A university research group studies flapping flight indoors and in calm air outdoors. It needs a small radio-controlled flapping-wing aerial robot that one person launches by hand. It is for repeated experiments, so wing motion must be repeatable and the two wings must match. The group's own workshop builds the craft, and students repair it between flights. The motor must come out without taking the frame apart.

The craft flies in dry air at 10 to 30 °C and lands on mats or short grass. It carries no payload. It must run from the group's single-cell lithium packs and chargers. If the wings jam or the radio signal is lost, the wing drive must stop by itself.

It is a middle-priced research tool: bought parts should be common hobby sizes, and no tooling should need a long run to pay back.

The workshop has machining, printing, laser cutting, sheet-metal, woodworking and electronics benches. Outside firms supply castings, mouldings, gear cutting, heat treatment, coatings, springs, circuit boards and composite stock.

| Need | Target or limit |
|---|---|
| Quantity | 10 a year |
| Span, wings level | 460 mm at most |
| Overall length | 420 mm at most |
| Mass ready to fly, with wires | 50 g at most |
| Flying speed | about 4 m/s |
| Wing beat | 15 a second |
| Wing stroke | at least 55°, more above level than below |
| Left-to-right difference at the wing roots | 3° at most |
| Supply | 3.7 V nominal, 8 W on average |
| Powered flight on one charge | 0.07 h (about 4 min) |
| Steering surface travel | pitch 20°, yaw 25° each way, at least |
| Drive stop after a jam | within 0.5 s |

---

## What 15 beats a second asks for

I start with a span of 412 mm and a 65° stroke. The wing swings ±32.5° (0.567 rad), so its peak acceleration is about 0.567 × (2π × 15)² = 5,000 rad/s². Inertia therefore matters as much as air. I allow 130 mN m on each wing, equal to 1 N at 130 mm from the pivot. This is an estimate to be tested.

At 4 m/s the air pressure is 0.5 × 1.2 × 4² = 9.6 Pa. Carrying 45 g on about 450 cm² of wing needs a lift coefficient near 1.0. That is high for a fixed wing, so flapping must help. Only flight will settle it.

## Moving both wings alike

| Choice | Option | Sized for this craft | Result |
|---|---|---|---|
| Wing drive | One crank, two rods to points 3 mm each side of centre | With 45 mm rods and 12 mm levers, the wings differ by about 4° at mid-stroke | Fails the 3° limit |
| | Two geared cranks | Matched, but a second 27.7 mm gear with its axle, bush, pin and rod adds about 4 g | Uses most of the 5 g to spare |
| | One crank and rod, a central slider, slotted roots | Both wings follow one pin | Chosen |
| Reduction 30:1 | One stage, 8 teeth, module 0.5 | 240-tooth wheel, 120 mm across | Too large |
| | Two stages, 8:40 and 9:54 | Largest gear 27.7 mm | Chosen |
| Fuselage | One 2 × 1 mm carbon tube | Tail turns about 3° under full load | Too soft |
| | Two such tubes, 15.75 mm apart | Bending becomes push and pull | Chosen |

The pivots are 30 mm apart. A 9.8 mm crank moves the slider from 12.6 mm below their line to 7.0 mm above it. The wings reach atan(12.6/15) = 40° up and atan(7/15) = 25° down.

With 130 mN m on each wing, the slider force is largest if the load peaks at level, where the slot lever is shortest: 2 × 130/15 = 17.3 N. Near the ends of the stroke, inertia and spar whip at full throttle may take the force to 28 N, an estimate to be tested.

The 45 mm connecting rod leans at most 12.6°, which gives 17.3 × tan 12.6° = 3.9 N of side thrust. The rod runs between the two root arms, so equal wing loads do not tilt the slider. The slider is 1.95 mm hardened steel. It bends under 8.65 N × 2.75 mm = 24 N mm, or 33 MPa; the side thrust raises this to about 40 MPa, and a 28 N rod force to 65 MPa at most.

Play and inertia carry the slider past the top of its stroke. The front slot has 1 mm to spare there and 0.5 mm at the bottom.

## Motor against crank

An 8.5 × 20 mm coreless motor gives 0.88 mN m/A, has 0.48 Ω and idles at 0.15 A.

- **Running:** at 1.85 A and 80% gear efficiency the crank gets 1.7 × 0.88 × 30 × 0.8 = 36 mN m. The air takes about 30 mN m on average, an estimate.
- **Peak:** the speed controller measures the motor's current, and its 5 A limit gives 0.1 N m. The rotor acts as a flywheel for the wings' inertia.
- **Voltage:** 27,000 rpm needs 2.5 V plus 1.85 × 0.48 = 0.9 V, so 3.4 V. Beat rate will fall as the cell sags.

The rotor's inertia can load the gears beyond that. If the wing load peaks at level, the crank takes 17.3 N × 9.8 mm = 0.17 N m, or 0.17/0.0135 = 12.6 N on the crank gear's teeth.

The motor loses about 2 W. It sits in two aluminium plates that carry the heat away, for an estimated rise of 20 K.

## Axles that can only be held from behind

The connecting rod sweeps in front of both gear axes, so both axles overhang from the middle plate. The rod's force acts 12.3 mm ahead of the crank axle's shoulder. On a 2.45 mm journal, 17.3 × 12.3/1.44 = 147 MPa, reversing; 28 N gives 239 MPa. At 1.95 mm the latter would be 473 MPa. The tooth force adds about 20 MPa. I use 42CrMo4 with a 0.3 mm root fillet, and a second seat in the rear plate. The fillet's notch factor of about 1.6 makes 239 MPa some 380 MPa; the fatigue life must be worked out from the bar's certified strength. The gear axle sees only about 90 MPa and is plain stainless steel.

Each axle's rear end is a socket for a fuselage tube, so gears and fuselage share two axes and no extra brackets are needed.

## Nose, wings and tail

Three plates, 1, 1.5 and 0.8 mm thick, stand on three shouldered pins; the upper two are also the wing pivots. A printed nylon nose would be lighter, but about forty times less stiff for the same section, and would hold the motor's heat.

Each spar is 1.5 mm carbon rod. At its socket, 1 N × 119 mm gives 359 MPa, and the load point bends about 17 mm. Cloth is taped to the spars and to a central spine.

The tail is a 209 cm² film fan with a fin. At 4 m/s and a lift coefficient of 1 it makes 0.2 N. Acting about 90 mm behind the pitch axis, that is 18 mN m, against the servo's 10 rated and 20 peak. The fin needs about 5 mN m from the yaw servo. Each servo's output shaft is the joint's bearing.

## Making ten a year

At this volume nothing justifies a mould.

| Pieces | Material | Process | What it asks of the shape |
|---|---|---|---|
| Nose plates | Aluminium 7075-T6 | Milled, hard anodised | Flat profiles; holes and slots cut 0.05 mm over for the coating |
| Frame pins, spacers | Aluminium 7075-T6 | Turned | Pins from bar of collar size |
| Gear axle, crank pin | Stainless steel 303 | Turned | Clip grooves |
| Crank axle | Alloy steel 42CrMo4 | Turned, blackened | Root fillet |
| Slider | Stainless steel 420 | Turned, milled, hardened, ground | Plain pin, two flats |
| Pinions | Nickel silver | Turned, hobbed | Room for the hob to run out |
| Compound wheel, crank gear | Acetal | Turned, hobbed; crank gear also milled | Backlash taken here |
| Crank bush | Phosphor bronze | Turned | Knurled seat |
| Connecting rod | Acetal | Milled | Both bores in one set-up |
| Wing roots | PA6 | Milled, drilled | One shape, turned end for end |
| Post, clamp, tray, cradle, tail mount | PA12 | Powder printed | 0.8 mm least wall for most sockets |
| Wing cloth | Fabric | Laser cut | Taped edges |
| Tailplane, fin | PET film | Laser cut | Fin foot folded |
| Tail gusset, tape pads | Foam | Laser cut | Flat outlines |
| Speed controller | FR4 | Circuit board | 34 × 20 mm, to lie beside the tubes |

The main bought parts, all in common hobby sizes, are the motor, two 2 g servos, receiver, 0.18 Ah cell, carbon stock, M1.6 nuts, E-clips, screws, plugs and tape.

## Wires and balance

The cell stands beside the nose on the right; controller and receiver are taped to the fuselage on the left. Tape relieves the four power wires' solder joints. The yaw servo's lead has slack across the pitch joint. Mating the two red plugs switches the craft on.

## Building and opening it

Both axles are bonded into the middle plate. Slider, pins, spacers, tray and rear plate follow, and the plates are tightened before the bond cures so that the crank axle's two seats line up. Then come tubes, motor, gears, left root, rod, right root and front plate. Post, wings, electrics and tail go on last.

With the clamp screw slack and its two leads unsoldered, the motor draws out aft; its 5.3 mm pinion passes the 6 mm lip. Reaching the gears is slower, because the wing cloth must be untaped from the spine before the roots slide off.

## Check against the brief

| Target | Verdict |
|---|---|
| 10 a year | Met: no dedicated moulds |
| Span 460 mm | Met: 412 mm |
| Length 420 mm | Met: 372 mm with the tail level, 382 mm at the worst tail angle, where the fin's tip reaches furthest aft |
| Mass 50 g | To be tested: first estimate 36 g without wires; the piece-by-piece sum is 41.5 g, about 45 g with wires |
| 4 m/s | To be tested |
| 15 beats a second | To be tested: needs 3.4 V at the motor |
| Stroke 55° | Met: 40° up, 25° down |
| Wings within 3° | To be tested: pivot and slot play give (0.08 + 0.05)/15 = 0.5°; slider tilt may add about 0.9° |
| 3.7 V, 8 W | Narrowly missed on the estimate: 2.2 A × 3.7 V = 8.1 W; the wing drive must draw 0.04 A less, or the group be asked to allow it |
| Group's packs and chargers | Not shown: the tray fits 30 × 17 × 6 mm and the plug is JST RCY; the group must give its packs' size and plug |
| 0.07 h | To be tested: 0.18 Ah/2.2 A = 0.08 h to empty |
| Pitch 20°, yaw 25° | Met for travel: 25° and 30°; holding the full pitch load needs a stronger servo |
| Jam stop 0.5 s, stop on lost signal | To be tested: set for 0.2 s after a jam; controller software still to be written, and its circuit parts aren't in the model yet |
| Motor removal | Met: one screw and two soldered leads; the frame stays whole |
| Hand launch, landing on mats or short grass | Not shown: the red plugs hang about 30 mm below the nose and must be tied higher before trials |
| Dry air, 10 to 30 °C | To be tested: motor heat at 30 °C, cell sag at 10 °C |

Weak spots still open: at full tail load the pitch servo works above its rated torque and near its peak, so a stronger one must replace it. The gear teeth run open and dry; they need a guard, not yet drawn, before landings on grass. Pitch stability leans on the low mass centre; I expect it to be small at low incidence and gone in a fast dive, so first flights stay slow and level. Before release it must be worked out at low incidence, and mass moved forward if it falls short.

design.py (build123d, millimetres) builds the pieces and their assembly, and ends with product, the parts list, where each made piece names the folder of its shop programs. Its other words: bodies: what moves as one, the first standing still; joins: how the copies of a body hold; joints: a tree, each at 0 in the pose drawn; flexible: thin and springy; loops: pins that close a linkage; couples: gears, screws, belts and cables; cables: drawn only; order: each copy with the way it comes from, and how far; show: about six seconds of the product at work; stands: false if it is held, hung or bolted down; along: threaded on before the wire is fixed; slings: cloth or cord fast to two bodies; in_place: wound, tied or threaded where it sits; yearly: how many are made in a year; spec: the ratings, loads, sizes and flows of such a product; drives: what moves each axis; balances: it walks, flies, swims or balances. Part 1 of 2:

FILE: design.py
"""Flapping-wing aerial robot: one motor, two spur stages, a slider-crank and two slotted wing roots; an inverted-T tail on two servos.

x runs aft from the nose, y toward the right wing, z up. Heights count from the line of the wing pivots.
"""
import math

from build123d import *


# ---------------------------------------------------------------- flapping linkage
SPAN = 412
PIVOT_Y = 15
PIVOT_HEIGHT = 100
CRANK_R = 9.8
ROD_CENTRES = 45
MID_STROKE_Z = -2.8  # gives 40 degrees up and 25 down
SLIDER_LOW, SLIDER_HIGH = MID_STROKE_Z - CRANK_R, MID_STROKE_Z + CRANK_R
CRANK_Z = MID_STROKE_Z - ROD_CENTRES
CRANK_ANGLE = -110
CRANK_PIN_Y = CRANK_R * math.cos(math.radians(CRANK_ANGLE))
CRANK_PIN_Z = CRANK_Z + CRANK_R * math.sin(math.radians(CRANK_ANGLE))
ROD_LEAN = math.degrees(math.asin(CRANK_PIN_Y / ROD_CENTRES))
SLIDER_Z = CRANK_PIN_Z + ROD_CENTRES * math.cos(math.radians(ROD_LEAN))
WING_ANGLE, WING_UP, WING_DOWN = (math.degrees(math.atan(-z / PIVOT_Y)) for z in (SLIDER_Z, SLIDER_LOW, SLIDER_HIGH))

# ---------------------------------------------------------------- fits
BORE = 2  # reamed bores and milled slots that run, lightly greased, on a journal
RUNNING_PLAY = 0.05
JOURNAL = BORE - RUNNING_PLAY
END_PLAY = 0.1
GLUE_GAP = 0.05
PRESS = 0.07  # on the diameter: a knurled metal seat in acetal
LEAD_IN = 0.3
EDGE_BREAK = 0.15  # also the fall of a seat's lead-in
CLIP_GROOVE_D, CLIP_D, CLIP_T = 1.5, 4, 0.4  # DIN 6799 size 1.5
CLIP_GROOVE_W, CLIP_LAND = 0.45, 1.1
COAT = 0.05  # room in the plates' holes and slots for 25 microns of hard anodising
PRINT_GAP, PRINT_WALL = 0.2, 0.8

# ---------------------------------------------------------------- gears, 30:1
MODULE, PRESSURE_ANGLE = 0.5, 20
MOTOR_TEETH, WHEEL_TEETH, FIRST_SHIFT = 8, 40, 0.3
PINION_TEETH, CRANK_TEETH, SECOND_SHIFT = 9, 54, 0.35
BACKLASH = 0.12  # all taken off the wheels
COMPOUND_Z = CRANK_Z + MODULE * (PINION_TEETH + CRANK_TEETH) / 2
MOTOR_Z = COMPOUND_Z + MODULE * (MOTOR_TEETH + WHEEL_TEETH) / 2
MOTOR_PINION_W = 4
HUB_L = 7  # of the compound gear
WHEEL_W, WHEEL_HUB_D, WHEEL_BORE = 1.6, 7, 3.5
PINION_W = 4.4
WHEEL_SEAT_L = HUB_L - PINION_W - END_PLAY
CRANK_GEAR_W, CRANK_HUB_D, CRANK_BOSS_D = 3, 6, 5
CRANK_BORE, BUSH_SEAT_D, BUSH_L, BUSH_FLANGE_D, BUSH_FLANGE_T = 2.5, 3.5, 8.8, 4.5, 0.4  # the crank gear's bush
POCKET_R, POCKET_W, POCKET_DEPTH, POCKET_ARC = 7.2, 8, 2.2, 220  # a lightening pocket in the crank gear's back

# ---------------------------------------------------------------- frame
FRONT_T, MIDDLE_T, REAR_T = 1, 1.5, 0.8  # the middle plate carries axles, motor and slider
FRONT_BAY, REAR_BAY = 18.9, 13.5
MIDDLE_X = FRONT_T + FRONT_BAY
MIDDLE_BACK = MIDDLE_X + MIDDLE_T
REAR_X = MIDDLE_BACK + REAR_BAY
NOSE_L = REAR_X + REAR_T
HEAD_W, HEAD_TOP = 6, 10.5
ARM_ROOT_H, ARM_TIP_H, EYE_D = 4.6, 2.4, 4.2
RING_D, LEG_W, AXLE_BOSS_D = 13, 5, 6.5
KEEL_Z = -68
INSIDE_R = 1.2
SLOT_SPARE, TONGUE_SPARE = 0.5, 1.3  # past the stroke, for the slider's pin and for its tongue
TOP_SPARE = 1  # over the pin in the front plate: the wings' inertia draws the slider past the top of its stroke
SLOT_TOP, SLOT_BOTTOM = SLIDER_HIGH + SLOT_SPARE, SLIDER_LOW - SLOT_SPARE
PIVOT_BORE, PIVOT_D, PIVOT_L, PIN_COLLAR_D = 2.5, 2.42, 12.2, 3.2  # the frame pins: a journal for the wing root, then a collar
STUD_D, STUD_PITCH, STUD_PROUD, STUD_PLAIN = 1.6, 0.35, 1.8, 0.85  # M1.6 at both ends
STUD_HOLE = STUD_D + 2 * COAT
SPACER_D = 2.8
THIN_ROD_D, BOOM_D, BOOM_BORE = 1.5, 2, 1
SPINE_D, SPINE_BORE, SPINE_PROUD = 2, 1, 2.4  # on top of the cloth's root
AXLE_D, AXLE_SOCKET_L, AXLE_SOCKET_DEPTH = 3, 7, 5.5
AXLE_FLANGE_D, AXLE_FLANGE_T = 4.5, 0.5
CRANK_SOCKET_L = NOSE_L - MIDDLE_X + LEAD_IN  # the crank axle is seated in the rear plate too
CRANK_AXLE_FILLET = 0.3  # at the root of its journal, inside the bush's chamfer
HUB_BACK = MIDDLE_X - AXLE_FLANGE_T - END_PLAY / 2  # of both gears
GEAR_X = HUB_BACK - HUB_L  # front of the compound gear
POST_X, POST_T, POST_TOP_W, POST_FOOT_W, POST_FOOT_Z = 173, 1.2, 5.5, 3.5, -56
SOCKET_BOSS_D, POST_SOCKET = 3.8, 3.5  # blind, for the rods and the spine to stop in
BOOM_X = MIDDLE_X + AXLE_SOCKET_L - AXLE_SOCKET_DEPTH
BOOM_L = POST_X + POST_SOCKET - BOOM_X
SPINE_BRIDGE = 4  # from the spine to the centres of the slot ends beside it

# ---------------------------------------------------------------- motor, type 8520
MOTOR_D, MOTOR_L, MOTOR_CAP_D, MOTOR_CAP_L = 8.5, 20, 7.5, 2
SHAFT_D, SHAFT_L = 1, 5
MOTOR_PINION_BORE = 1.03  # bonded on the shaft with retaining compound
PINION_FLOOR, PINION_VENT = 0.6, 0.6  # the shaft's end stops on it
MOTOR_LIP_D, MOTOR_LIP_T = 6, 0.5  # the can stops on it, and the pinion passes it
MOTOR_X = MIDDLE_X + MOTOR_LIP_T
CLAMP_D, CLAMP_L, CLAMP_SLIT, CLAMP_SCREW_R, CLAMP_SCREW_L = 10.9, 3.4, 0.8, 6.4, 5
CLAMP_EARS = 3.2, 1.6  # the ear that takes the screw's thread, and the one under its head
CLAMP_TAB_W, CLAMP_PEG_D = 2.2, 1.8

# ---------------------------------------------------------------- rod, slider, wing roots
ROD_T, ROD_W, ROD_EYE_D = 2.5, 3.4, 5.8
ROOT_X = FRONT_T + PIVOT_L / 2  # middle of the roots, the spars and the connecting rod
ROD_X = ROOT_X - ROD_T / 2
COLLAR_D, COLLAR_T, CRANK_SEAT_D = 4, 0.5, 2
CRANK_BOSS_X = ROD_X + ROD_T + END_PLAY / 2 + COLLAR_T
CRANK_FACE_X = GEAR_X + 1
SLIDER_L = MIDDLE_X + 0.5  # ahead of the middle plate
TONGUE_D, TONGUE_L, SLIDER_FLANGE_D, SLIDER_FLANGE_T = 2.5, MIDDLE_T + 0.2, 4.5, 0.4  # the tongue's corners stay clear of its slot's round ends
ROOT_HUB_D, ROOT_ARM_D, ROOT_ARM_T, SOCKET_W = 5.2, 4.8, 2.2, 3.4
ROOT_SLEEVE_D, ROOT_SLEEVE_L = 4.4, PIVOT_L - 2 * END_PLAY  # long, so that the cloth's pull does not cock the root
ARM_GAP = 0.4  # between the connecting rod and the arm on each side of it
ARM_INNER = ROD_T / 2 + ARM_GAP
ARM_OUTER = ARM_INNER + ROOT_ARM_T
ROOT_LAP = 4  # arm and socket overlap this far to each side of the pivot
ROOT_SLOT_IN = PIVOT_Y - SLOT_SPARE
ROOT_SLOT_OUT = round(math.hypot(PIVOT_Y, SLIDER_LOW), 1) + SLOT_SPARE
SPAR_RISE, SOCKET_END, SOCKET_DEPTH, SOCKET_H = 2.7, 11, 10, 3.4
WING_L = SPAN / 2 - PIVOT_Y
SPAR_START = SOCKET_END - SOCKET_DEPTH

# ---------------------------------------------------------------- wing membrane: x aft of the spar, y along it from the pivot
CLOTH_T = 0.06
WASH = 1.7  # the cloth falls this many degrees from spar to spine
CLOTH_Z = THIN_ROD_D / 2
CLOTH_START = 12.5
NOSE_CUT = [(3.5, CLOTH_START), (6, 4), (32, 3)]
ROOT_FROM, ROOT_CHORD = 47, 164
TRAILING_EDGE = [(160, 9), (150, 36), (131, 81), (113, 113), (97, 134), (74, 153), (34, 176), (4, WING_L)]
DROOP_FROM, DROOP_TO = (7, WING_L), (ROOT_CHORD, -14)  # the cloth hangs behind this line
DROOP, DROOP_R = 24, 25
SPAR_WRAP = 60  # the hem's turn in degrees
TAPE_T, TAPE_LAP = 0.025, 6  # clear tape goes round each rod and laps this far on the skin

# ---------------------------------------------------------------- servos (2 g class) and tail
SERVO_L, SERVO_W, SERVO_BELOW, SERVO_ABOVE = 16, 8, 8, 3  # below and above the lugs' underside
SERVO_MID = (SERVO_L - SERVO_W) / 2  # from the output axis
LUG_PITCH, LUG_L, LUG_W, LUG_T = 19.4, 22.8, 5.2, 1
LUG_HOLES = [(SERVO_MID + way * LUG_PITCH / 2, 0) for way in (-1, 1)]
TOWER_D, TOWER_TOP = 7.6, 5.5
SPLINE_D, SPLINE_TOP = 3, 8
HORN_HUB_D, HORN_HUB_L, HORN_TIP_D, HORN_ARM, HORN_T, HORN_WEB = 5.2, 3, 2.8, 8, 1.1, 0.8
HORN_TOP = SPLINE_TOP + HORN_WEB
SCREW_D, SCREW_PILOT, SCREW_CLEAR = 1.4, 1.1, 1.6
LUG_SCREW_L, HORN_SCREW_L, SPLINE_HOLE_L = 4, 5, 4
KEY_DEPTH, KEY_FLOOR, KEY_WALL = 0.9, 1, 0.9  # the pocket that takes a horn
PITCH_X, PITCH_Z = 190, -42
YAW_AFT, YAW_RISE = 2.5, 17  # the yaw axis and the yaw servo's lugs from the pitch axis
PITCH_RANGE, YAW_RANGE = 25, 30
MOUNT_T, MOUNT_FINGER, MOUNT_RIB, MOUNT_BEAM, FINGER_ROOT = 3, 3, 2.5, 1.8, 4  # of the fingers that carry the servos
# The tail is a fan of clear film on four carbon tubes that spread from one apex. It stands level at neutral; cruise trims with 5 degrees down.
# The craft balances at x = 71 (75 with its wires), 30 under the wing. At 4 m/s and 8 degrees, wing and tail have their neutral point near x = 86.
TAIL_APEX = (4, 0, 1.4)  # from the top of the yaw horn
TAIL_SPAR_D, TAIL_SPAR_BORE, TAIL_SPAR_SPREAD = 1, 0.5, 44
TAIL_SPAR_L, FIN_RAKE = 170, 19
TAIL_SPAR_START, TAIL_SOCKET_END, TAIL_SOCKET_D = 4, 12, 2.7  # from the apex
TAIL_R = TAIL_SPAR_START + TAIL_SPAR_L
FILM_T, FILM_FROM = 0.023, 16
TAIL_TAPE_FROM, TAIL_TAPE_L, TAIL_LAP = 34, 135, 4
FIN_FROM, FIN_FOOT_R = 24, 0.3
GUSSET_T, GUSSET_BED = 1, 0.1  # the tubes are pressed this far into the foam
GUSSET_OUTLINE = [(30, 0), (25, 18), (-1, 30), (-7, 7), (6, 12), (13, 7), (14, 0)]  # its right half

# ---------------------------------------------------------------- electrics
BOOM_MID_Z = (COMPOUND_Z + CRANK_Z) / 2
PAD_L, PAD_H, PAD_T, PAD_BED = 22, 19, 1, 0.3  # double-sided foam tape
PAD_Y = BOOM_D / 2 - PAD_BED + PAD_T
BOARD_L, BOARD_H, BOARD_T, BOARD_R = 34, 20, 0.8, 1.5
BOARD_X, BOARD_Z = 80, -41.5
WIRE_ROW = -8.1
SUPPLY_PADS, MOTOR_PADS, SIGNAL_PADS = (-14.5, -10.9), (-2.6, -6.2), (1, 3.2, 5.4)  # plus, minus; plus, minus; minus, plus, signal
POWER_HOLE, SIGNAL_HOLE = 1, 0.6
SLEEVE_T, SLEEVE_ROOM, SLEEVE_GRIP = 0.1, 2.6, 0.04
CELL_L, CELL_W, CELL_T, CELL_Z = 30, 17, 6, -49  # upright on the far side of the nose, for balance
TRAY_Y, TRAY_RIM, TRAY_LEDGE, TRAY_RIB_T, TRAY_BOSS_L = LEG_W / 2 + PRINT_GAP, 3, 1.8, 0.8, 2.5
CELL_X, CELL_Y = MIDDLE_BACK + PRINT_WALL + PRINT_GAP + CELL_W / 2, TRAY_Y + PRINT_WALL
STRAP_W, STRAP_T = 5, 0.5
BAND_X, BAND_W, BAND_T = 87.5, 9, 0.15
RECEIVER_L, RECEIVER_H, RECEIVER_X = 36, 18, 122
HARNESS_X, HARNESS_W, HARNESS_Y, HARNESS_Z, HARNESS_PITCH = 127, 3, -4.6, -42.6, 1.4  # four wires, taped flat on the receiver
SOCKETS, SOCKET_ROW = (-11, -5.6, -0.2), 6.5  # throttle, pitch, yaw; their mouths
SH_W, SH_L, SH_H = 5, 4.3, 2.9  # JST SH, 3 poles
SH_NOSE_W, SH_NOSE_L, SH_NOSE_H, SH_GRIP, SH_PINCH = 4, 3, 1.8, 2, 0.04
RCY_PITCH = 2.5  # JST RCY, 2 poles
RCY_PLUG_L, RCY_PLUG_W, RCY_PLUG_H = 14, 5.4, 2.8
RCY_SHELL_L, RCY_SHELL_W, RCY_SHELL_H = 15, 7, 4.4
RCY_MATE, RCY_PIN = 7, 0.65
AERIAL = [(18, -6, 0.4), (21, -6, 0.9), (42, -12, 22), (59, -8, 26)]
POWER_WIRE, MOTOR_WIRE, SIGNAL_WIRE = 1.3, 0.65, 0.55  # over the insulation
SPLICE_D, SPLICE_BORE, SPLICE_L, BLUE_SPLICE_D, BLUE_SPLICE_L = 2.8, 1.4, 9, 3, 14


# ================================================================ shared sketches
def polar(r, degrees):
    return r * math.cos(math.radians(degrees)), r * math.sin(math.radians(degrees))


def corners(face):
    """The vertices at which a face's outline has a kink."""
    def way(edge, vertex):
        return edge.tangent_at(0 if (edge.position_at(0) - Vector(vertex)).length < 1e-5 else 1)

    edges = face.outer_wire().edges()
    meeting = [(v, [e for e in edges if e.distance_to(v) < 1e-5]) for v in face.outer_wire().vertices()]
    return [v for v, (a, b) in meeting if way(a, v).cross(way(b, v)).length > 0.02]


def tip_diameter(teeth, shift):
    return MODULE * (teeth + 2 + 2 * shift)


def gear_sketch(teeth, shift, backlash=0.0):
    """Involute spur teeth, the first one on +x."""
    alpha, pitch = math.radians(PRESSURE_ANGLE), MODULE * teeth / 2
    base, tip = pitch * math.cos(alpha), tip_diameter(teeth, shift) / 2
    root = tip - 2.25 * MODULE
    half = (MODULE * (math.pi / 2 + 2 * shift * math.tan(alpha)) - backlash) / (2 * pitch) + math.tan(alpha) - alpha
    radii = [max(base, root), (max(base, root) + tip) / 2, tip]
    flank = [(r, math.degrees(half - math.tan(math.acos(base / r)) + math.acos(base / r))) for r in radii]
    step, foot = 360 / teeth, flank[0][1]
    with BuildSketch() as sketch:
        with BuildLine():
            for k in range(teeth):
                at = k * step
                for side in (-1, 1):
                    ThreePointArc(*[polar(r, at + side * a) for r, a in flank])
                    if root < base:
                        Line(polar(root, at + side * foot), polar(base, at + side * foot))
                ThreePointArc(*[polar(tip, at + side * flank[2][1]) for side in (-1, 0, 1)])
                ThreePointArc(polar(root, at + foot), polar(root, at + step / 2), polar(root, at + step - foot))
        make_face()
    return sketch.sketch


def teardrop_sketch(big_d, small_d, length, turn=0):
    """Two circles, on the origin and along x, with their tangents."""
    lean = math.degrees(math.acos((big_d - small_d) / 2 / length))
    a, b = Vector(*polar(big_d / 2, lean)), Vector(length, 0) + Vector(*polar(small_d / 2, lean))
    with BuildSketch() as sketch:
        with BuildLine():
            Line(a, b)
            ThreePointArc(b, (length + small_d / 2, 0), (b.X, -b.Y))
            Line((b.X, -b.Y), (a.X, -a.Y))
            ThreePointArc((a.X, -a.Y), (-big_d / 2, 0), a)
        make_face()
    return sketch.sketch.rotate(Axis.Z, turn)


def sector_sketch(r, thick, start, sweep):
    """A bent strip: part of a ring."""
    with BuildSketch() as sketch:
        with BuildLine():
            for radius in (r, r + thick):
                CenterArc((0, 0), radius, start, sweep)
            for angle in (start, start + sweep):
                Line(polar(r, angle), polar(r + thick, angle))
        make_face()
    return sketch.sketch


def half_section(points):
    """A turned piece's half section from (diameter, z) points, to revolve about z."""
    with BuildSketch(Plane.XZ) as sketch:
        with BuildLine():
            Polyline(*[(d / 2, z) for d, z in points], close=True)
        make_face()
    return sketch.sketch


def clipped_end(z, d=JOURNAL):
    """Section points of a journal's lower end, whose E-clip bears at z."""
    groove = z - CLIP_GROOVE_W
    end = groove - CLIP_LAND
    return [(0, end), (d - 2 * LEAD_IN, end), (d, end + LEAD_IN), (d, groove), (CLIP_GROOVE_D, groove), (CLIP_GROOVE_D, z), (d, z)]


def bore_section(d, length, lead=LEAD_IN):
    """Section points of a bore with both mouths chamfered, from top to bottom."""
    return [(d + 2 * lead, length), (d, length - lead), (d, lead), (d + 2 * lead, 0)]


ON_BASE = (Align.CENTER, Align.CENTER, Align.MIN)


# ================================================================ places
def point(x, y, z):
    return Vector(x, y, z + PIVOT_HEIGHT)


def across(x, y=0, z=0, turn=0):
    """For a piece that stands across the fuselage: its own z runs aft, its own y up."""
    return Location(Plane(point(x, y, z), x_dir=(0, 1, 0), z_dir=(1, 0, 0))) * Rot(0, 0, turn)


def beside(x, y, z):
    """For a piece that lies along the fuselage and faces left."""
    return Location(Plane(point(x, y, z), x_dir=(1, 0, 0), z_dir=(0, -1, 0)))


def along(start, end):
    """For a piece whose own z runs from start toward end."""
    return Location(Plane(start, z_dir=end - start))


def meshing(teeth, mate_teeth, mate_angle):
    """The angle of a gear that stands straight above its mate."""
    return 270 - (180 - mate_teeth * (90 - mate_angle)) / teeth


def wing_place(side):
    """On the spar's axis beside the pivot: x along the cloth's chord, z out of its top. side: 1 right, -1 left."""
    return Pos(point(ROOT_X, side * PIVOT_Y, 0)) * Rot(side * WING_ANGLE, 0, 0) * Pos(0, 0, SPAR_RISE) * Rot(0, WASH, 0)


def spine_point(x):
    """In the right membrane's coordinates: the spine's axis, which lies on the cloth in the plane of symmetry."""
    plane, z = Plane(wing_place(1)), CLOTH_Z + CLOTH_T + SPINE_D / 2
    return Vector(x, -(plane.origin.Y + x * plane.x_dir.Y + z * plane.z_dir.Y) / plane.y_dir.Y, z)


def spine_z(x):
    """The spine's height at a station of the fuselage."""
    a, b = (Plane(wing_place(1)).from_local_coords(spine_point(chord)) for chord in (0, ROOT_CHORD))
    return a.Z + (b.Z - a.Z) * (x - a.X) / (b.X - a.X) - PIVOT_HEIGHT


SPINE_FRONT_Z, SPINE_REAR_Z = (round(spine_z(x), 2) for x in (REAR_X + REAR_T / 2, POST_X + POST_SOCKET / 2))
SPINE_X, SPINE_END = REAR_X - SPINE_PROUD, POST_X + POST_SOCKET
SPINE_L = round(math.hypot(SPINE_END - SPINE_X, spine_z(SPINE_END) - spine_z(SPINE_X)), 1)
CLOTH_RISE = math.degrees(math.asin(-Plane(wing_place(1)).z_dir.Y))  # of each membrane, seen along the spine
COMPOUND_ANGLE = meshing(PINION_TEETH, CRANK_TEETH, CRANK_ANGLE)
MOTOR_ANGLE = meshing(MOTOR_TEETH, WHEEL_TEETH, COMPOUND_ANGLE)

# ================================================================ frame
PIN_HOLES = [(-PIVOT_Y, 0), (PIVOT_Y, 0), (0, KEEL_Z)]
AXLE_HOLES = [(0, COMPOUND_Z), (0, CRANK_Z)]
GUIDE_SLOT, PIN_SLOT = (SLIDER_LOW - TONGUE_SPARE, SLIDER_HIGH + TONGUE_SPARE), (SLOT_BOTTOM, SLIDER_HIGH + TOP_SPARE)
REAR_SLOTS = [(SLOT_BOTTOM, round(SPINE_FRONT_Z) - SPINE_BRIDGE), (round(SPINE_FRONT_Z) + SPINE_BRIDGE, SLOT_TOP)]
SPINE_HOLE = SPINE_D + PRINT_GAP  # the spine passes at a slight slope
MOTOR_SEAT_D = MOTOR_D + COAT  # seat of an 8.5 mm motor can
AXLE_SEAT_D, BOOM_HOLE = AXLE_D + COAT, BOOM_D + GLUE_GAP + COAT


def nose_sketch(slots, ring_bore=MOTOR_SEAT_D, bosses=()):
    """The cross that all three nose plates share: slotted head, pivot arms, motor ring and leg."""
    with BuildSketch() as sketch:
        with Locations((0, (HEAD_TOP + MOTOR_Z) / 2)):
            SlotOverall(HEAD_TOP - MOTOR_Z, HEAD_W, rotation=90)
        with Locations((0, (KEEL_Z + MOTOR_Z) / 2)):
            SlotCenterToCenter(MOTOR_Z - KEEL_Z, LEG_W, rotation=90)
        Polygon((-PIVOT_Y, -ARM_TIP_H / 2), (0, -ARM_ROOT_H / 2), (PIVOT_Y, -ARM_TIP_H / 2),
                (PIVOT_Y, ARM_TIP_H / 2), (0, ARM_ROOT_H / 2), (-PIVOT_Y, ARM_TIP_H / 2), align=None)
        with Locations(*PIN_HOLES[:2]):
            Circle(EYE_D / 2)
        with Locations((0, MOTOR_Z)):
            Circle(RING_D / 2)
        for boss in bosses:
            with Locations(boss):
                Circle(AXLE_BOSS_D / 2)
        fillet(corners(sketch.face()), INSIDE_R)
        for low, high in slots:
            with Locations((0, (low + high) / 2)):
                SlotCenterToCenter(high - low, BORE + COAT, rotation=90, mode=Mode.SUBTRACT)
        with Locations((0, MOTOR_Z)):
            Circle(ring_bore / 2, mode=Mode.SUBTRACT)
        with Locations(*PIN_HOLES):
            Circle(STUD_HOLE / 2, mode=Mode.SUBTRACT)
    return sketch.sketch


def make_front_plate():
    with BuildPart() as plate:
        extrude(nose_sketch([PIN_SLOT]), FRONT_T)
    return plate.part


def make_middle_plate():
    """The motor sits on thermal compound in this plate and the rear one, which cool it."""
    with BuildPart() as plate:
        extrude(nose_sketch([GUIDE_SLOT], MOTOR_LIP_D, AXLE_HOLES), MIDDLE_T)
        with Locations((0, MOTOR_Z, MIDDLE_T)):
            Hole(MOTOR_SEAT_D / 2, MIDDLE_T - MOTOR_LIP_T)
        with Locations(*AXLE_HOLES):
            Hole(AXLE_SEAT_D / 2)
    return plate.part


def make_rear_plate():
    with BuildPart() as plate:
        extrude(nose_sketch(REAR_SLOTS), REAR_T)
        with Locations((0, COMPOUND_Z)):
            Hole(BOOM_HOLE / 2)
        with Locations((0, CRANK_Z)):
            Hole(AXLE_SEAT_D / 2)
        with Locations((0, SPINE_FRONT_Z)):
            Hole(SPINE_HOLE / 2)
    return plate.part


def make_tail_post():
    """Ends the fuselage rods and the spine. The pitch servo slides between its two fingers from aft."""
    reach, lugs = PITCH_X - POST_X, [PITCH_Z - x for x, _ in LUG_HOLES]
    sockets = [*AXLE_HOLES, (0, SPINE_REAR_Z)]
    with BuildPart() as post:
        with BuildSketch():
            with Locations((0, SPINE_REAR_Z)):
                add(teardrop_sketch(POST_TOP_W, POST_FOOT_W, SPINE_REAR_Z - POST_FOOT_Z, -90))
        extrude(amount=POST_T)
        with BuildSketch(Plane.ZY) as side:
            with Locations((0, lugs[1])):
                Rectangle(MOUNT_RIB, COMPOUND_Z - lugs[1], align=(Align.MIN, Align.MIN))
            with Locations(*[(0, z) for z in lugs]):
                Polygon((0, -FINGER_ROOT / 2), (reach, -MOUNT_BEAM / 2), (reach, MOUNT_BEAM / 2), (0, FINGER_ROOT / 2), align=None)
            with Locations(*[(reach, z) for z in lugs]):
                Circle(MOUNT_FINGER / 2)
            fillet(side.vertices().filter_by_position(Axis.X, MOUNT_RIB, reach - MOUNT_FINGER / 4).filter_by_position(Axis.Y, lugs[1], lugs[0]), INSIDE_R)
            with Locations(*[(reach, z) for z in lugs]):
                Circle(SCREW_PILOT / 2, mode=Mode.SUBTRACT)
        extrude(amount=MOUNT_T / 2, both=True)
        with Locations(*sockets):
            Cylinder(SOCKET_BOSS_D / 2, POST_SOCKET + PRINT_WALL, align=ON_BASE)
        with Locations(*[Plane((*socket, 0), z_dir=(0, 0, -1)) for socket in sockets]):
            CounterSinkHole((BOOM_D + PRINT_GAP) / 2, (BOOM_D + PRINT_GAP) / 2 + LEAD_IN, POST_SOCKET, counter_sink_angle=90)
    return post.part


PIN_NOSE, PIN_TAIL = -FRONT_T - STUD_PROUD, NOSE_L - FRONT_T + STUD_PROUD


def make_frame_pin():
    """One nut draws the front plate against the journal at z = 0; the other draws middle plate, spacer and rear plate against the collar."""
    end = STUD_D - 2 * EDGE_BREAK
    with BuildPart() as pin:
        revolve(half_section([(0, PIN_NOSE), (end, PIN_NOSE), (STUD_D, PIN_NOSE + LEAD_IN), (STUD_D, 0), (PIVOT_D, 0), (PIVOT_D, PIVOT_L), (PIN_COLLAR_D, PIVOT_L),
                              (PIN_COLLAR_D, FRONT_BAY), (STUD_D, FRONT_BAY), (STUD_D, PIN_TAIL - LEAD_IN), (end, PIN_TAIL), (0, PIN_TAIL)]), Axis.Z)
    return pin.part


def make_spacer():
    with BuildPart() as spacer:
        revolve(half_section([(SPACER_D, 0), (SPACER_D, REAR_BAY), *bore_section(STUD_HOLE, REAR_BAY, EDGE_BREAK)]), Axis.Z)
    return spacer.part


AXLE_CLIP_Z, CRANK_AXLE_CLIP_Z = (-AXLE_FLANGE_T - hub - END_PLAY for hub in (HUB_L, BUSH_L))


def axle_part(journal, clip_z, socket_l, root_r=0):
    """Overhangs from the middle plate, on which its flange stops at z = 0; its socket takes a fuselage rod."""
    seat = AXLE_D - GLUE_GAP
    with BuildPart() as axle:
        revolve(half_section([*clipped_end(clip_z, journal), (journal, -AXLE_FLANGE_T), (AXLE_FLANGE_D, -AXLE_FLANGE_T), (AXLE_FLANGE_D, 0), (seat, 0),
                              (seat, socket_l - LEAD_IN), (seat - 2 * EDGE_BREAK, socket_l), (0, socket_l)]), Axis.Z)
        if root_r:
            shoulder = axle.edges().filter_by(GeomType.CIRCLE).filter_by_position(Axis.Z, -AXLE_FLANGE_T - END_PLAY, -END_PLAY)
            fillet(shoulder.sort_by(SortBy.RADIUS)[0], root_r)
        with Locations((0, 0, socket_l)):
            Hole((BOOM_D + GLUE_GAP) / 2, MIDDLE_X + socket_l - BOOM_X)
    return axle.part


def make_gear_axle():
    return axle_part(JOURNAL, AXLE_CLIP_Z, AXLE_SOCKET_L)


def make_crank_axle():
    """Quenched and tempered bar as sold, blackened. Its journal is greased; its seats are degreased and bonded with epoxy, which cures with the rear plate on."""
    return axle_part(CRANK_BORE - RUNNING_PLAY, CRANK_AXLE_CLIP_Z, CRANK_SOCKET_L, CRANK_AXLE_FILLET)


# ================================================================ drive
def make_motor_clamp():
    """A slit collar that keeps the motor against its lip; with the screw slack, motor and pinion draw out aft. Its tab is pegged in the rear plate's slot and takes the spine's end."""
    peg, socket = (0, SLOT_BOTTOM - MOTOR_Z), (0, round(spine_z(REAR_X - SPINE_PROUD / 2), 2) - MOTOR_Z)
    ear_end = -CLAMP_SCREW_R - CLAMP_L / 2
    near, far = -CLAMP_SLIT / 2 - CLAMP_EARS[0], CLAMP_SLIT / 2 + CLAMP_EARS[1]
    with BuildPart() as clamp:
        with BuildSketch():
            Circle(CLAMP_D / 2)
            Polygon((near, ear_end), (far, ear_end), (far, 0), (near, 0), align=None)
            Rectangle(CLAMP_TAB_W, socket[1], align=(Align.CENTER, Align.MIN))
            with Locations(socket):
                Circle(SOCKET_BOSS_D / 2)
            Circle(MOTOR_D / 2, mode=Mode.SUBTRACT)
            Rectangle(CLAMP_SLIT, CLAMP_D, align=(Align.CENTER, Align.MAX), mode=Mode.SUBTRACT)
        extrude(amount=CLAMP_L)
        with Locations(peg):
            Cylinder(CLAMP_PEG_D / 2, CLAMP_L + REAR_T, align=ON_BASE)
        with Locations((*socket, CLAMP_L)):
            Hole(SPINE_HOLE / 2, CLAMP_L - PRINT_WALL)
        with Locations(Plane((0, 0, 0), z_dir=(0, 0, -1))):
            CounterSinkHole(MOTOR_D / 2, MOTOR_D / 2 + LEAD_IN, counter_sink_angle=90)
        with Locations(Plane((far, -CLAMP_SCREW_R, CLAMP_L / 2), z_dir=(1, 0, 0))):
            CounterBoreHole(SCREW_PILOT / 2, SCREW_CLEAR / 2, CLAMP_EARS[1])
    return clamp.part


def make_motor_pinion():
    with BuildPart() as pinion:
        extrude(gear_sketch(MOTOR_TEETH, FIRST_SHIFT), MOTOR_PINION_W)
        with Locations((0, 0, MOTOR_PINION_W)):
            CounterSinkHole(MOTOR_PINION_BORE / 2, MOTOR_PINION_BORE / 2 + LEAD_IN, MOTOR_PINION_W - PINION_FLOOR, counter_sink_angle=90)
        Hole(PINION_VENT / 2)
    return pinion.part


def make_compound_pinion():
    """Its knurled seat takes the wheel."""
    seat = WHEEL_BORE + PRESS
    with BuildPart() as pinion:
        extrude(gear_sketch(PINION_TEETH, SECOND_SHIFT), PINION_W)
        revolve(half_section([(0, PINION_W), (seat, PINION_W), (seat, HUB_L - LEAD_IN), (seat - 2 * EDGE_BREAK, HUB_L), (0, HUB_L)]), Axis.Z)
        revolve(half_section([(0, 0), (0, HUB_L), *bore_section(BORE, HUB_L)]), Axis.Z, mode=Mode.SUBTRACT)
    return pinion.part


def make_compound_wheel():
    with BuildPart() as wheel:
        extrude(gear_sketch(WHEEL_TEETH, -FIRST_SHIFT, BACKLASH), WHEEL_W)
        Cylinder(WHEEL_HUB_D / 2, WHEEL_SEAT_L, align=ON_BASE)
        revolve(half_section([(0, 0), (0, WHEEL_SEAT_L), *bore_section(WHEEL_BORE, WHEEL_SEAT_L, EDGE_BREAK)]), Axis.Z, mode=Mode.SUBTRACT)
    return wheel.part


# The crank gear's heights count from the top of its crank boss.
CRANK_HUB_FRONT, CRANK_HUB_BACK = (HUB_BACK - CRANK_BOSS_X - ahead for ahead in (BUSH_L - END_PLAY, BUSH_FLANGE_T))
CRANK_GEAR_FRONT = CRANK_FACE_X - CRANK_BOSS_X
CRANK_GEAR_BACK = CRANK_GEAR_FRONT + CRANK_GEAR_W


def make_crank_gear():
    """The crank pin's seat runs through boss and web."""
    with BuildPart() as gear:
        extrude(gear_sketch(CRANK_TEETH, -SECOND_SHIFT, BACKLASH).moved(Pos(0, 0, CRANK_GEAR_FRONT)), CRANK_GEAR_W)
        with Locations((0, 0, CRANK_HUB_FRONT)):
            Cylinder(CRANK_HUB_D / 2, CRANK_HUB_BACK - CRANK_HUB_FRONT, align=ON_BASE)
        with Locations((0, 0, CRANK_HUB_BACK)):
            CounterSinkHole(BUSH_SEAT_D / 2, BUSH_SEAT_D / 2 + EDGE_BREAK, counter_sink_angle=90)
        with BuildSketch(Plane.XY.offset(CRANK_GEAR_BACK)):
            with BuildLine(mode=Mode.PRIVATE):
                path = CenterArc((0, 0), POCKET_R, 180 - POCKET_ARC / 2, POCKET_ARC)
            SlotArc(path, POCKET_W)
        extrude(amount=-POCKET_DEPTH, mode=Mode.SUBTRACT)
        with Locations((CRANK_R, 0)):
            Cylinder(CRANK_BOSS_D / 2, CRANK_GEAR_FRONT, align=ON_BASE)
            Hole(CRANK_SEAT_D / 2)
    return gear.part


def make_crank_bush():
    """Its knurled seat takes the crank gear up to the flange."""
    seat, shoulder = BUSH_SEAT_D + PRESS, BUSH_L - BUSH_FLANGE_T
    with BuildPart() as bush:
        revolve(half_section([(seat - 2 * EDGE_BREAK, 0), (seat, LEAD_IN), (seat, shoulder), (BUSH_FLANGE_D, shoulder), (BUSH_FLANGE_D, BUSH_L),
                              *bore_section(CRANK_BORE, BUSH_L)[:2], (CRANK_BORE, 0)]), Axis.Z)
    return bush.part


CRANK_CLIP_Z = -COLLAR_T - ROD_T - END_PLAY
CRANK_SPIGOT_L = CRANK_GEAR_BACK - 2 * END_PLAY


def make_crank_pin():
    """Its collar bears on the crank gear's boss at z = 0; its seat is knurled."""
    seat = CRANK_SEAT_D + PRESS
    with BuildPart() as pin:
        revolve(half_section([*clipped_end(CRANK_CLIP_Z), (JOURNAL, -COLLAR_T), (COLLAR_D, -COLLAR_T), (COLLAR_D, 0), (seat, 0),
                              (seat, CRANK_SPIGOT_L - LEAD_IN), (seat - 2 * EDGE_BREAK, CRANK_SPIGOT_L), (0, CRANK_SPIGOT_L)]), Axis.Z)
    return pin.part


def make_connecting_rod():
    """Its small end works between the arms of the two wing roots, so that their forces do not tilt the slider."""
    eyes = [(0, 0), (0, ROD_CENTRES)]
    with BuildPart() as rod:
        with BuildSketch() as outline:
            Rectangle(ROD_W, ROD_CENTRES, align=(Align.CENTER, Align.MIN))
            with Locations(*eyes):
                Circle(ROD_EYE_D / 2)
            fillet(corners(outline.face()), ROD_W)
        extrude(amount=ROD_T)
        with Locations(*[(*eye, ROD_T) for eye in eyes]):
            CounterSinkHole(BORE / 2, BORE / 2 + EDGE_BREAK, counter_sink_angle=90)
    return rod.part


def make_slider():
    """Its flat tongue rides in the middle plate's slot, between clip and flange; the flange bears at z = 0. Its pin reaches the front plate's slot."""
    with BuildPart() as slider:
        revolve(half_section([*clipped_end(-TONGUE_L)[:-1], (TONGUE_D, -TONGUE_L), (TONGUE_D, 0), (SLIDER_FLANGE_D, 0), (SLIDER_FLANGE_D, SLIDER_FLANGE_T), (JOURNAL, SLIDER_FLANGE_T),
                              (JOURNAL, SLIDER_L - LEAD_IN), (JOURNAL - 2 * LEAD_IN, SLIDER_L), (0, SLIDER_L)]), Axis.Z)
        with Locations(*[(way * (JOURNAL + TONGUE_D) / 2, 0, -TONGUE_L / 2) for way in (-1, 1)]):
            Box(TONGUE_D, TONGUE_D, TONGUE_L, mode=Mode.SUBTRACT)
    return slider.part


# ================================================================ wings
def root_sketch():
    """x runs outboard from the pivot: the slotted arm, the hub and the spar's socket."""
    top, bottom = SPAR_RISE + SOCKET_H / 2, SPAR_RISE - SOCKET_H / 2
    with BuildSketch() as outline:
        add(teardrop_sketch(ROOT_HUB_D, ROOT_ARM_D, ROOT_SLOT_OUT, 180))
        Polygon((0, -ROOT_HUB_D / 2), (SOCKET_END, bottom), (SOCKET_END, top), (0, top), (-ROOT_LAP, 0), align=None)
        fillet([v for v in corners(outline.face()) if v.X < SOCKET_END - 1], ROOT_ARM_D / 2)
        with Locations((-(ROOT_SLOT_IN + ROOT_SLOT_OUT) / 2, 0)):
            SlotCenterToCenter(ROOT_SLOT_OUT - ROOT_SLOT_IN, BORE, mode=Mode.SUBTRACT)
    return outline.sketch


def make_wing_root():
    """The left root is the right one turned end for end, so that one arm lies ahead of the connecting rod and the other behind it."""
    with BuildPart() as root:
        extrude(root_sketch().moved(Pos(0, 0, -ARM_OUTER)), ARM_OUTER + SOCKET_W / 2)
        with Locations((-ROOT_LAP, 0, -ARM_INNER)):
            Box(ROOT_SLOT_OUT, ROOT_SLEEVE_L, ROOT_SLEEVE_L, align=(Align.MAX, Align.CENTER, Align.MIN), mode=Mode.SUBTRACT)
        with Locations((ROOT_LAP, 0, -SOCKET_W / 2)):
            Box(SOCKET_END, ROOT_SLEEVE_L, ROOT_SLEEVE_L, align=(Align.MIN, Align.CENTER, Align.MAX), mode=Mode.SUBTRACT)
        Cylinder(ROOT_SLEEVE_D / 2, ROOT_SLEEVE_L)
        with Locations(*[Plane((0, 0, way * ROOT_SLEEVE_L / 2), z_dir=(0, 0, way)) for way in (-1, 1)]):
            CounterSinkHole(PIVOT_BORE / 2, PIVOT_BORE / 2 + LEAD_IN, counter_sink_angle=90)
        with Locations(Plane((SOCKET_END, SPAR_RISE, 0), z_dir=(1, 0, 0))):
            Hole((THIN_ROD_D + GLUE_GAP) / 2, SOCKET_DEPTH)
    return root.part


def membrane_plan():
    """The right membrane seen square to its taut part, without its hem."""
    front, rear = ((spine_point(x).X, spine_point(x).Y) for x in (ROOT_FROM, ROOT_CHORD))
    with BuildSketch() as plan:
        with BuildLine():
            Polyline(TRAILING_EDGE[-1], (0, WING_L), (0, CLOTH_START), *NOSE_CUT, front, rear)
            Spline(rear, *TRAILING_EDGE)
        make_face()
    return plan.sketch


def make_right_membrane():
    crease = (Vector(DROOP_FROM) - Vector(DROOP_TO)).normalized()
    aft = Vector(crease.Y, -crease.X)
    with BuildPart() as cloth:
        with BuildSketch(Plane(Vector(*DROOP_TO, CLOTH_Z - DROOP_R), x_dir=aft, z_dir=-crease)):
            add(sector_sketch(DROOP_R, CLOTH_T, 90 - DROOP, DROOP))
            with Locations((0, DROOP_R)):
                Rectangle(ROOT_CHORD, CLOTH_T, align=(Align.MAX, Align.MIN))
            with Locations(Pos(*polar(DROOP_R, 90 - DROOP)) * Rot(0, 0, -DROOP)):
                Rectangle(ROOT_CHORD / 2, CLOTH_T, align=(Align.MIN, Align.MIN))
        extrude(amount=SPAN, both=True)
        extrude(membrane_plan(), ROOT_CHORD, both=True, mode=Mode.INTERSECT)
        with BuildSketch(Plane.XZ.offset(-WING_L)):
            add(sector_sketch(CLOTH_Z, CLOTH_T, 90, SPAR_WRAP))
        extrude(amount=WING_L - CLOTH_START)
    return cloth.part


def make_left_membrane():
    right = make_right_membrane()
    with BuildPart() as cloth:
        add(right)
        mirror(about=Plane.XZ, mode=Mode.REPLACE)
    return cloth.part


# ================================================================ tail
def horn_sketch(more=0.0, turn=0):
    return teardrop_sketch(HORN_HUB_D + 2 * more, HORN_TIP_D + 2 * more, HORN_ARM, turn)


CRADLE_Y = MOUNT_T / 2 + HORN_TOP  # the pitch horn's outer face
CRADLE_PILOTS = [(YAW_AFT + x, 0) for x, _ in LUG_HOLES]


def make_servo_cradle():
    """Keyed on the pitch horn. The yaw servo slides between its two fingers from the left. Its origin is on the pitch axis, in the plane of symmetry."""
    window = SERVO_L + 2 * PRINT_GAP
    front, rear = (YAW_AFT + SERVO_MID + way * (window / 2 + MOUNT_FINGER) for way in (-1, 1))
    under, inner, outer = YAW_RISE - MOUNT_T, CRADLE_Y - KEY_DEPTH, CRADLE_Y + KEY_FLOOR
    hub, beam = HORN_HUB_D / 2 + PRINT_GAP + KEY_WALL, SERVO_W / 2 + PRINT_GAP + MOUNT_BEAM
    with BuildPart() as cradle:
        with BuildSketch(Plane.XZ.offset(-outer)):
            Circle(hub)
            Rectangle(2 * hub, under, align=(Align.CENTER, Align.MIN))
        extrude(amount=outer - inner)
        with BuildSketch(Plane.XY.offset(under)):
            Polygon((front, -MOUNT_FINGER / 2), (rear, -MOUNT_FINGER / 2), (rear, beam - 2), (rear - 2, beam), (2 * hub, beam), (hub, outer), (-hub, outer), (front, beam), align=None)
            with Locations((YAW_AFT + SERVO_MID, 0)):
                Rectangle(window, SERVO_W + 2 * PRINT_GAP, mode=Mode.SUBTRACT)
        extrude(amount=MOUNT_T)
        with BuildSketch(Plane.XZ.offset(-CRADLE_Y)):
            add(horn_sketch(PRINT_GAP, 90))
        extrude(amount=KEY_DEPTH, mode=Mode.SUBTRACT)
        with Locations(Plane.XZ.offset(-outer)):
            Hole(SCREW_CLEAR / 2)
        with Locations(*CRADLE_PILOTS):
            Hole(SCREW_PILOT / 2)
    return cradle.part


def ray(spread=0, rake=0):
    """On the tail mount: its z runs from the apex along one of the tail's tubes, its y up."""
    return Pos(TAIL_APEX) * Rot(0, 0, spread) * Rot(0, -rake, 0) * Location(Plane.YZ)


TAIL_RAYS = LEFT_RAY, RIGHT_RAY, KEEL_RAY, MAST_RAY = ray(-TAIL_SPAR_SPREAD), ray(TAIL_SPAR_SPREAD), ray(), ray(rake=FIN_RAKE)


def make_tail_mount():
    """Keyed on the yaw horn, whose top is at z = 0. Its four blind sockets are drilled to size."""
    with BuildPart() as mount:
        with BuildSketch(Plane.XY.offset(-KEY_DEPTH)):
            add(horn_sketch(PRINT_GAP + KEY_WALL))
        extrude(amount=KEY_DEPTH + KEY_FLOOR)
        with BuildSketch(Plane.XY.offset(KEY_FLOOR)):
            with Locations(TAIL_APEX[:2]):
                Polygon((0, 0), *[polar(TAIL_SOCKET_END - 1, k * TAIL_SPAR_SPREAD) for k in (-1, 0, 1)], align=None)
        extrude(amount=PRINT_WALL)
        with Locations(*[place * Pos(0, 0, TAIL_SPAR_START / 2) for place in TAIL_RAYS]):
            Cylinder(TAIL_SOCKET_D / 2, TAIL_SOCKET_END - TAIL_SPAR_START / 2, align=ON_BASE)
        with Locations(*[place * Pos(0, 0, TAIL_SPAR_START) for place in TAIL_RAYS]):
            Cylinder((TAIL_SPAR_D + GLUE_GAP) / 2, TAIL_SOCKET_END, align=ON_BASE, mode=Mode.SUBTRACT)
        with BuildSketch():
            add(horn_sketch(PRINT_GAP))
        extrude(amount=-KEY_DEPTH, mode=Mode.SUBTRACT)
        Hole(SCREW_CLEAR / 2)
    return mount.part


def make_tail_gusset():
    """Ties the three level tubes together behind their sockets. Its origin is under the apex."""
    with BuildPart() as gusset:
        with BuildSketch() as outline:
            Polygon(*GUSSET_OUTLINE, *[(x, -y) for x, y in reversed(GUSSET_OUTLINE) if y], align=None)
            fillet(outline.vertices(), 2)
        extrude(amount=GUSSET_T)
    return gusset.part


def make_tailplane():
    """It lies on the three level tubes. Its origin is over the apex."""
    with BuildPart() as film:
        with BuildSketch():
            Polygon(*[polar(TAIL_R, k * TAIL_SPAR_SPREAD) for k in (-1, 0, 1)], *[polar(FILM_FROM, k * TAIL_SPAR_SPREAD) for k in (1, 0, -1)], align=None)
        extrude(amount=FILM_T)
    return film.part


FIN_BASE = TAIL_SPAR_D / 2 + FILM_T  # the tailplane's top, over the apex
FIN_OUTLINE = [(FIN_FROM, FIN_BASE + FIN_FOOT_R + FILM_T), (TAIL_R, FIN_BASE + FIN_FOOT_R + FILM_T), polar(TAIL_R, FIN_RAKE),
               (FIN_FROM, FIN_FROM * math.tan(math.radians(FIN_RAKE)))]


def make_fin():
    """x runs aft from the apex and y up. It lies on the mast's left side, and its foot is folded to the right and bonded on the tailplane."""
    with BuildPart() as film:
        with BuildSketch():
            Polygon(*FIN_OUTLINE, align=None)
        extrude(amount=FILM_T)
        with BuildSketch(Plane.YZ.offset(FIN_FROM)):
            with Locations((FIN_OUTLINE[0][1], -FIN_FOOT_R)):
                add(sector_sketch(FIN_FOOT_R, FILM_T, 90, 90))
            with Locations((FIN_BASE, -FIN_FOOT_R)):
                Rectangle(FILM_T, TAIL_LAP, align=(Align.MIN, Align.MAX))
        extrude(amount=TAIL_R - FIN_FROM)
    return film.part


# ================================================================ electrics
def make_controller_board():
    with BuildPart() as board:
        with BuildSketch():
            RectangleRounded(BOARD_L, BOARD_H, BOARD_R)
        extrude(amount=BOARD_T)
        with Locations(*[(x, WIRE_ROW) for x in SUPPLY_PADS + MOTOR_PADS]):
            Hole(POWER_HOLE / 2)
        with Locations(*[(x, WIRE_ROW) for x in SIGNAL_PADS]):
            Hole(SIGNAL_HOLE / 2)
    return board.part


def make_battery_tray():
    """Walls stop the cell on all four sides. Its ribs are threaded on the axles and rods between the middle plate, at z = 0, and the rear plate."""
    room_l, room_w = CELL_L + 2 * PRINT_GAP, CELL_W + 2 * PRINT_GAP
    middle, top = CELL_X - MIDDLE_BACK, CELL_Z + room_l / 2
    ribs = [(0, 1, (AXLE_D, AXLE_D), (TRAY_BOSS_L, TRAY_BOSS_L)),
            (REAR_BAY - END_PLAY, -1, (BOOM_D, AXLE_D), (TRAY_BOSS_L, TRAY_RIB_T))]  # the strap passes ahead of the short boss
    with BuildPart() as tray:
        with BuildSketch(Plane.ZY.offset(-TRAY_Y)):
            with Locations((middle, CELL_Z)):
                RectangleRounded(room_w + 2 * PRINT_WALL, room_l + 2 * PRINT_WALL, INSIDE_R)
            with Locations((REAR_BAY / 2, CELL_Z)):  # the floor's window ends short of both plates, so that the pouch faces no metal edge
                RectangleRounded(REAR_BAY - 2 * TRAY_LEDGE, CELL_L - 2 * TRAY_LEDGE, 2, mode=Mode.SUBTRACT)
        extrude(amount=-PRINT_WALL - TRAY_RIM)
        with BuildSketch(Plane.ZY.offset(-CELL_Y)):
            with Locations((middle, CELL_Z)):
                RectangleRounded(room_w, room_l, INSIDE_R - PRINT_WALL)
            with Locations((middle + CELL_W / 2, CELL_Z)):
                Rectangle(CELL_T, CELL_L / 2)  # for a finger
            with Locations((middle + CELL_W / 3, top)):
                Rectangle(3 * POWER_WIRE, CELL_T)  # for the leads
        extrude(amount=-TRAY_RIM, mode=Mode.SUBTRACT)
        for z, way, (upper, lower), bosses in ribs:
            with BuildSketch(Plane.XY.offset(z)):
                Polygon((0, CRANK_Z - lower / 2), (CELL_Y, CRANK_Z - 2 * lower), (CELL_Y, top), (0, COMPOUND_Z + upper / 2), align=None)
            extrude(amount=way * TRAY_RIB_T)
            for hole, shaft, length in zip(AXLE_HOLES, (upper, lower), bosses):
                with Locations((*hole, z + way * length / 2)):
                    Cylinder((shaft + PRINT_GAP) / 2 + PRINT_WALL, length)
                    Cylinder((shaft + PRINT_GAP) / 2, length, mode=Mode.SUBTRACT)
    return tray.part


def make_tape_pad():
    with BuildPart() as pad:
        with BuildSketch():
            RectangleRounded(PAD_L, PAD_H, 1)
        extrude(amount=PAD_T)
    return pad.part


# ================================================================ bought parts
def carbon_rod(d, length, bore=0):
    """Rod or tube, cut to length, with a lead-in sanded on each end."""
    end = d - 2 * EDGE_BREAK
    with BuildPart() as rod:
        revolve(half_section([(bore, 0), (end, 0), (d, LEAD_IN), (d, length - LEAD_IN), (end, length), (bore, length)]), Axis.Z)
    return rod.part

def edge_tape(d, skin, lap, length):
    """Folded round a rod on z, and stuck on both faces of a skin that leaves the rod's top toward +x."""
    with BuildPart() as tape:
        with BuildSketch():
            for grow, mode in ((TAPE_T, Mode.ADD), (0, Mode.SUBTRACT)):
                r, under = d / 2 + skin + grow, d / 2 - grow
                with BuildLine():
                    CenterArc((0, 0), r, 90, 225)
                    Polyline(polar(r, -45), (under + r * math.sqrt(2), under), (lap, under), (lap, r), (0, r))
                make_face(mode=mode)
        extrude(amount=length)
    return tape.part


def saddle_tape(d, rise, lap, length):
    """Laid over a rod on z and tucked in beside it, on a skin that passes under the rod and rises to both sides."""
    with BuildPart() as tape:
        with BuildSketch():
            with Locations(Rot(0, 0, rise)):
                add(sector_sketch(d / 2, TAPE_T, 0, 90 - rise))
                with Locations((d / 2, -d / 2)):
                    Rectangle(TAPE_T, d / 2, align=(Align.MIN, Align.MIN))
                    Rectangle(lap, TAPE_T, align=(Align.MIN, Align.MIN))
            mirror(about=Plane.YZ)
        extrude(amount=length)
    return tape.part


SEAM_L = ROOT_CHORD - ROOT_FROM - 3


def make_seam_tape():
    """Joins the two membranes into one sheet under the spine."""
    r = SPINE_D / 2 + CLOTH_T
    with BuildPart() as tape:
        with BuildSketch():
            with Locations(Rot(0, 0, CLOTH_RISE)):
                add(sector_sketch(r, TAPE_T, -90 - CLOTH_RISE, CLOTH_RISE))
                with Locations((0, -r)):
                    Rectangle(TAPE_LAP, TAPE_T, align=(Align.MIN, Align.MAX))
            mirror(about=Plane.YZ)
        extrude(amount=SEAM_L)
    return tape.part


def hex_nut():
    """ISO 4032 M1.6."""
    flats, height = 3.2, 1.3
    with BuildPart() as nut:
        with BuildSketch():
            RegularPolygon(flats / 2, 6, major_radius=False)
        extrude(amount=height)
        revolve(half_section([(STUD_D, 0), (flats, 0), (flats + 0.6, 0.24), (flats + 0.6, height - 0.24), (flats, height), (STUD_D, height)]), Axis.Z, mode=Mode.INTERSECT)
    return nut.part


def ring(outer, bore, length):
    with BuildPart() as tube:
        Cylinder(outer / 2, length, align=ON_BASE)
        Hole(bore / 2)
    return tube.part


def band_sketch(points, thick):
    """A thin band drawn tight round a polygon."""
    with BuildSketch() as sketch:
        Polygon(*points, align=None)
        offset(amount=thick)
        Polygon(*points, align=None, mode=Mode.SUBTRACT)
    return sketch.sketch


def e_clip(groove, outside, thick):
    with BuildPart() as clip:
        with BuildSketch():
            Circle(outside / 2)
            Circle(groove / 2, mode=Mode.SUBTRACT)
            Rectangle(outside, 0.85 * groove, align=(Align.MIN, Align.CENTER), mode=Mode.SUBTRACT)
        extrude(amount=thick)
    return clip.part


def tapping_screw(length):
    with BuildPart() as screw:
        revolve(half_section([(0, -length), (0.3, -length), (SCREW_D, 1.1 - length), (SCREW_D, 0), (2.7, 0), (2.7, 0.65), (1.9, 1.15), (0, 1.15)]), Axis.Z)
        with BuildSketch(Plane.XY.offset(1.15)):
            Rectangle(1.5, 0.35)
            Rectangle(0.35, 1.5)
        extrude(amount=-0.6, mode=Mode.SUBTRACT)
    return screw.part


def make_motor_stator():
    """Can, end cap and the magnet that stands inside the winding; the shaft leaves at z = 0."""
    with BuildPart() as can:
        revolve(half_section([(1.06, 0), (MOTOR_D - 0.6, 0), (MOTOR_D, 0.3), (MOTOR_D, MOTOR_L), (MOTOR_CAP_D, MOTOR_L), (MOTOR_CAP_D, MOTOR_L + MOTOR_CAP_L),
                              (0, MOTOR_L + MOTOR_CAP_L), (0, 18.6), (7.5, 18.6), (7.5, 1), (6, 1), (6, 16), (1.06, 16)]), Axis.Z)
    return can.part


def make_motor_rotor():
    """Shaft and ironless winding cup."""
    with BuildPart() as rotor:
        revolve(half_section([(0, -SHAFT_L), (0.8, -SHAFT_L), (SHAFT_D, 0.2 - SHAFT_L), (SHAFT_D, 16.1), (3, 16.1), (3, 16.5), (6.3, 16.5), (6.3, 2),
                              (7.2, 2), (7.2, 17.5), (2, 17.5), (2, 18.5), (0, 18.5)]), Axis.Z)
    return rotor.part


def make_servo_case():
    """The output is on z; the lugs bear at z = 0."""
    with BuildPart() as case:
        with BuildSketch(Plane.XY.offset(-SERVO_BELOW)):
            with Locations((SERVO_MID, 0)):
                RectangleRounded(SERVO_L, SERVO_W, 0.6)
        extrude(amount=SERVO_BELOW + SERVO_ABOVE)
        chamfer(case.edges().group_by(Axis.Z)[0], 0.4)
        with BuildSketch():
            with Locations((SERVO_MID, 0)):
                RectangleRounded(LUG_L, LUG_W, 1.2)
            with Locations(*LUG_HOLES):
                Circle(SCREW_CLEAR / 2, mode=Mode.SUBTRACT)
        extrude(amount=LUG_T)
        with BuildSketch(Plane.XY.offset(SERVO_ABOVE)):
            Circle(TOWER_D / 2)
            with Locations((TOWER_D / 2 + 0.5, 0)):
                Circle(2)
        extrude(amount=TOWER_TOP - SERVO_ABOVE)
        revolve(half_section([(0, 0), (SPLINE_D + 0.06, 0), (SPLINE_D + 0.06, 3.45), (6.2, 3.45), (6.2, 4.55), (SPLINE_D + 0.06, 4.55),
                              (SPLINE_D + 0.06, TOWER_TOP), (0, TOWER_TOP)]), Axis.Z, mode=Mode.SUBTRACT)
    return case.part


def make_servo_output():
    with BuildPart() as output:
        revolve(half_section([(0, 0.1), (SPLINE_D, 0.1), (SPLINE_D, 3.5), (6, 3.5), (6, 4.5), (SPLINE_D, 4.5), (SPLINE_D, SPLINE_TOP - 0.2),
                              (SPLINE_D - 0.4, SPLINE_TOP), (0, SPLINE_TOP)]), Axis.Z)
        with Locations((0, 0, SPLINE_TOP)):
            Hole(SCREW_PILOT / 2, SPLINE_HOLE_L)
    return output.part


def make_servo_horn():
    """Its outer face is at z = 0."""
    with BuildPart() as horn:
        extrude(horn_sketch(), HORN_T, dir=(0, 0, -1))
        with Locations((0, 0, -HORN_HUB_L)):
            Cylinder(HORN_HUB_D / 2 - 0.2, HORN_HUB_L - HORN_T, align=ON_BASE)
            Cylinder((SPLINE_D - 0.04) / 2, HORN_HUB_L - HORN_WEB, align=ON_BASE, mode=Mode.SUBTRACT)
        Hole(SCREW_CLEAR / 2)
        with Locations(*[(HORN_ARM - 2 * k, 0) for k in range(3)]):
            Hole(0.4)
    return horn.part


def make_controller_sleeve():
    """Shrunk over the board, its parts and its solder joints; open above and below."""
    half, top = (BOARD_L - SLEEVE_GRIP) / 2, BOARD_T + SLEEVE_ROOM
    with BuildPart() as sleeve:
        with BuildSketch(Plane.XZ.offset(BOARD_H / 2)):
            add(band_sketch([(-half, 0), (half, 0), (half, BOARD_T), (half - 0.7, top), (0.7 - half, top), (-half, BOARD_T)], SLEEVE_T))
        extrude(amount=-BOARD_H)
    return sleeve.part


def make_cell():
    with BuildPart() as cell:
        Box(CELL_W, CELL_L, CELL_T, align=ON_BASE)
        fillet(cell.edges(), 1.2)
    return cell.part


def make_battery_strap():
    """Round the tray and the middle of the cell. Its origin is on the tray's back."""
    rim, face = PRINT_WALL + TRAY_RIM, PRINT_WALL + CELL_T
    half = [(0, CELL_L / 2 + PRINT_GAP + PRINT_WALL), (rim, CELL_L / 2 + PRINT_GAP + PRINT_WALL), (face, CELL_L / 2 - 0.4)]
    with BuildPart() as strap:
        with BuildSketch():
            add(band_sketch([*[(x, -y) for x, y in half], *reversed(half)], STRAP_T))
        extrude(amount=STRAP_W)
    return strap.part
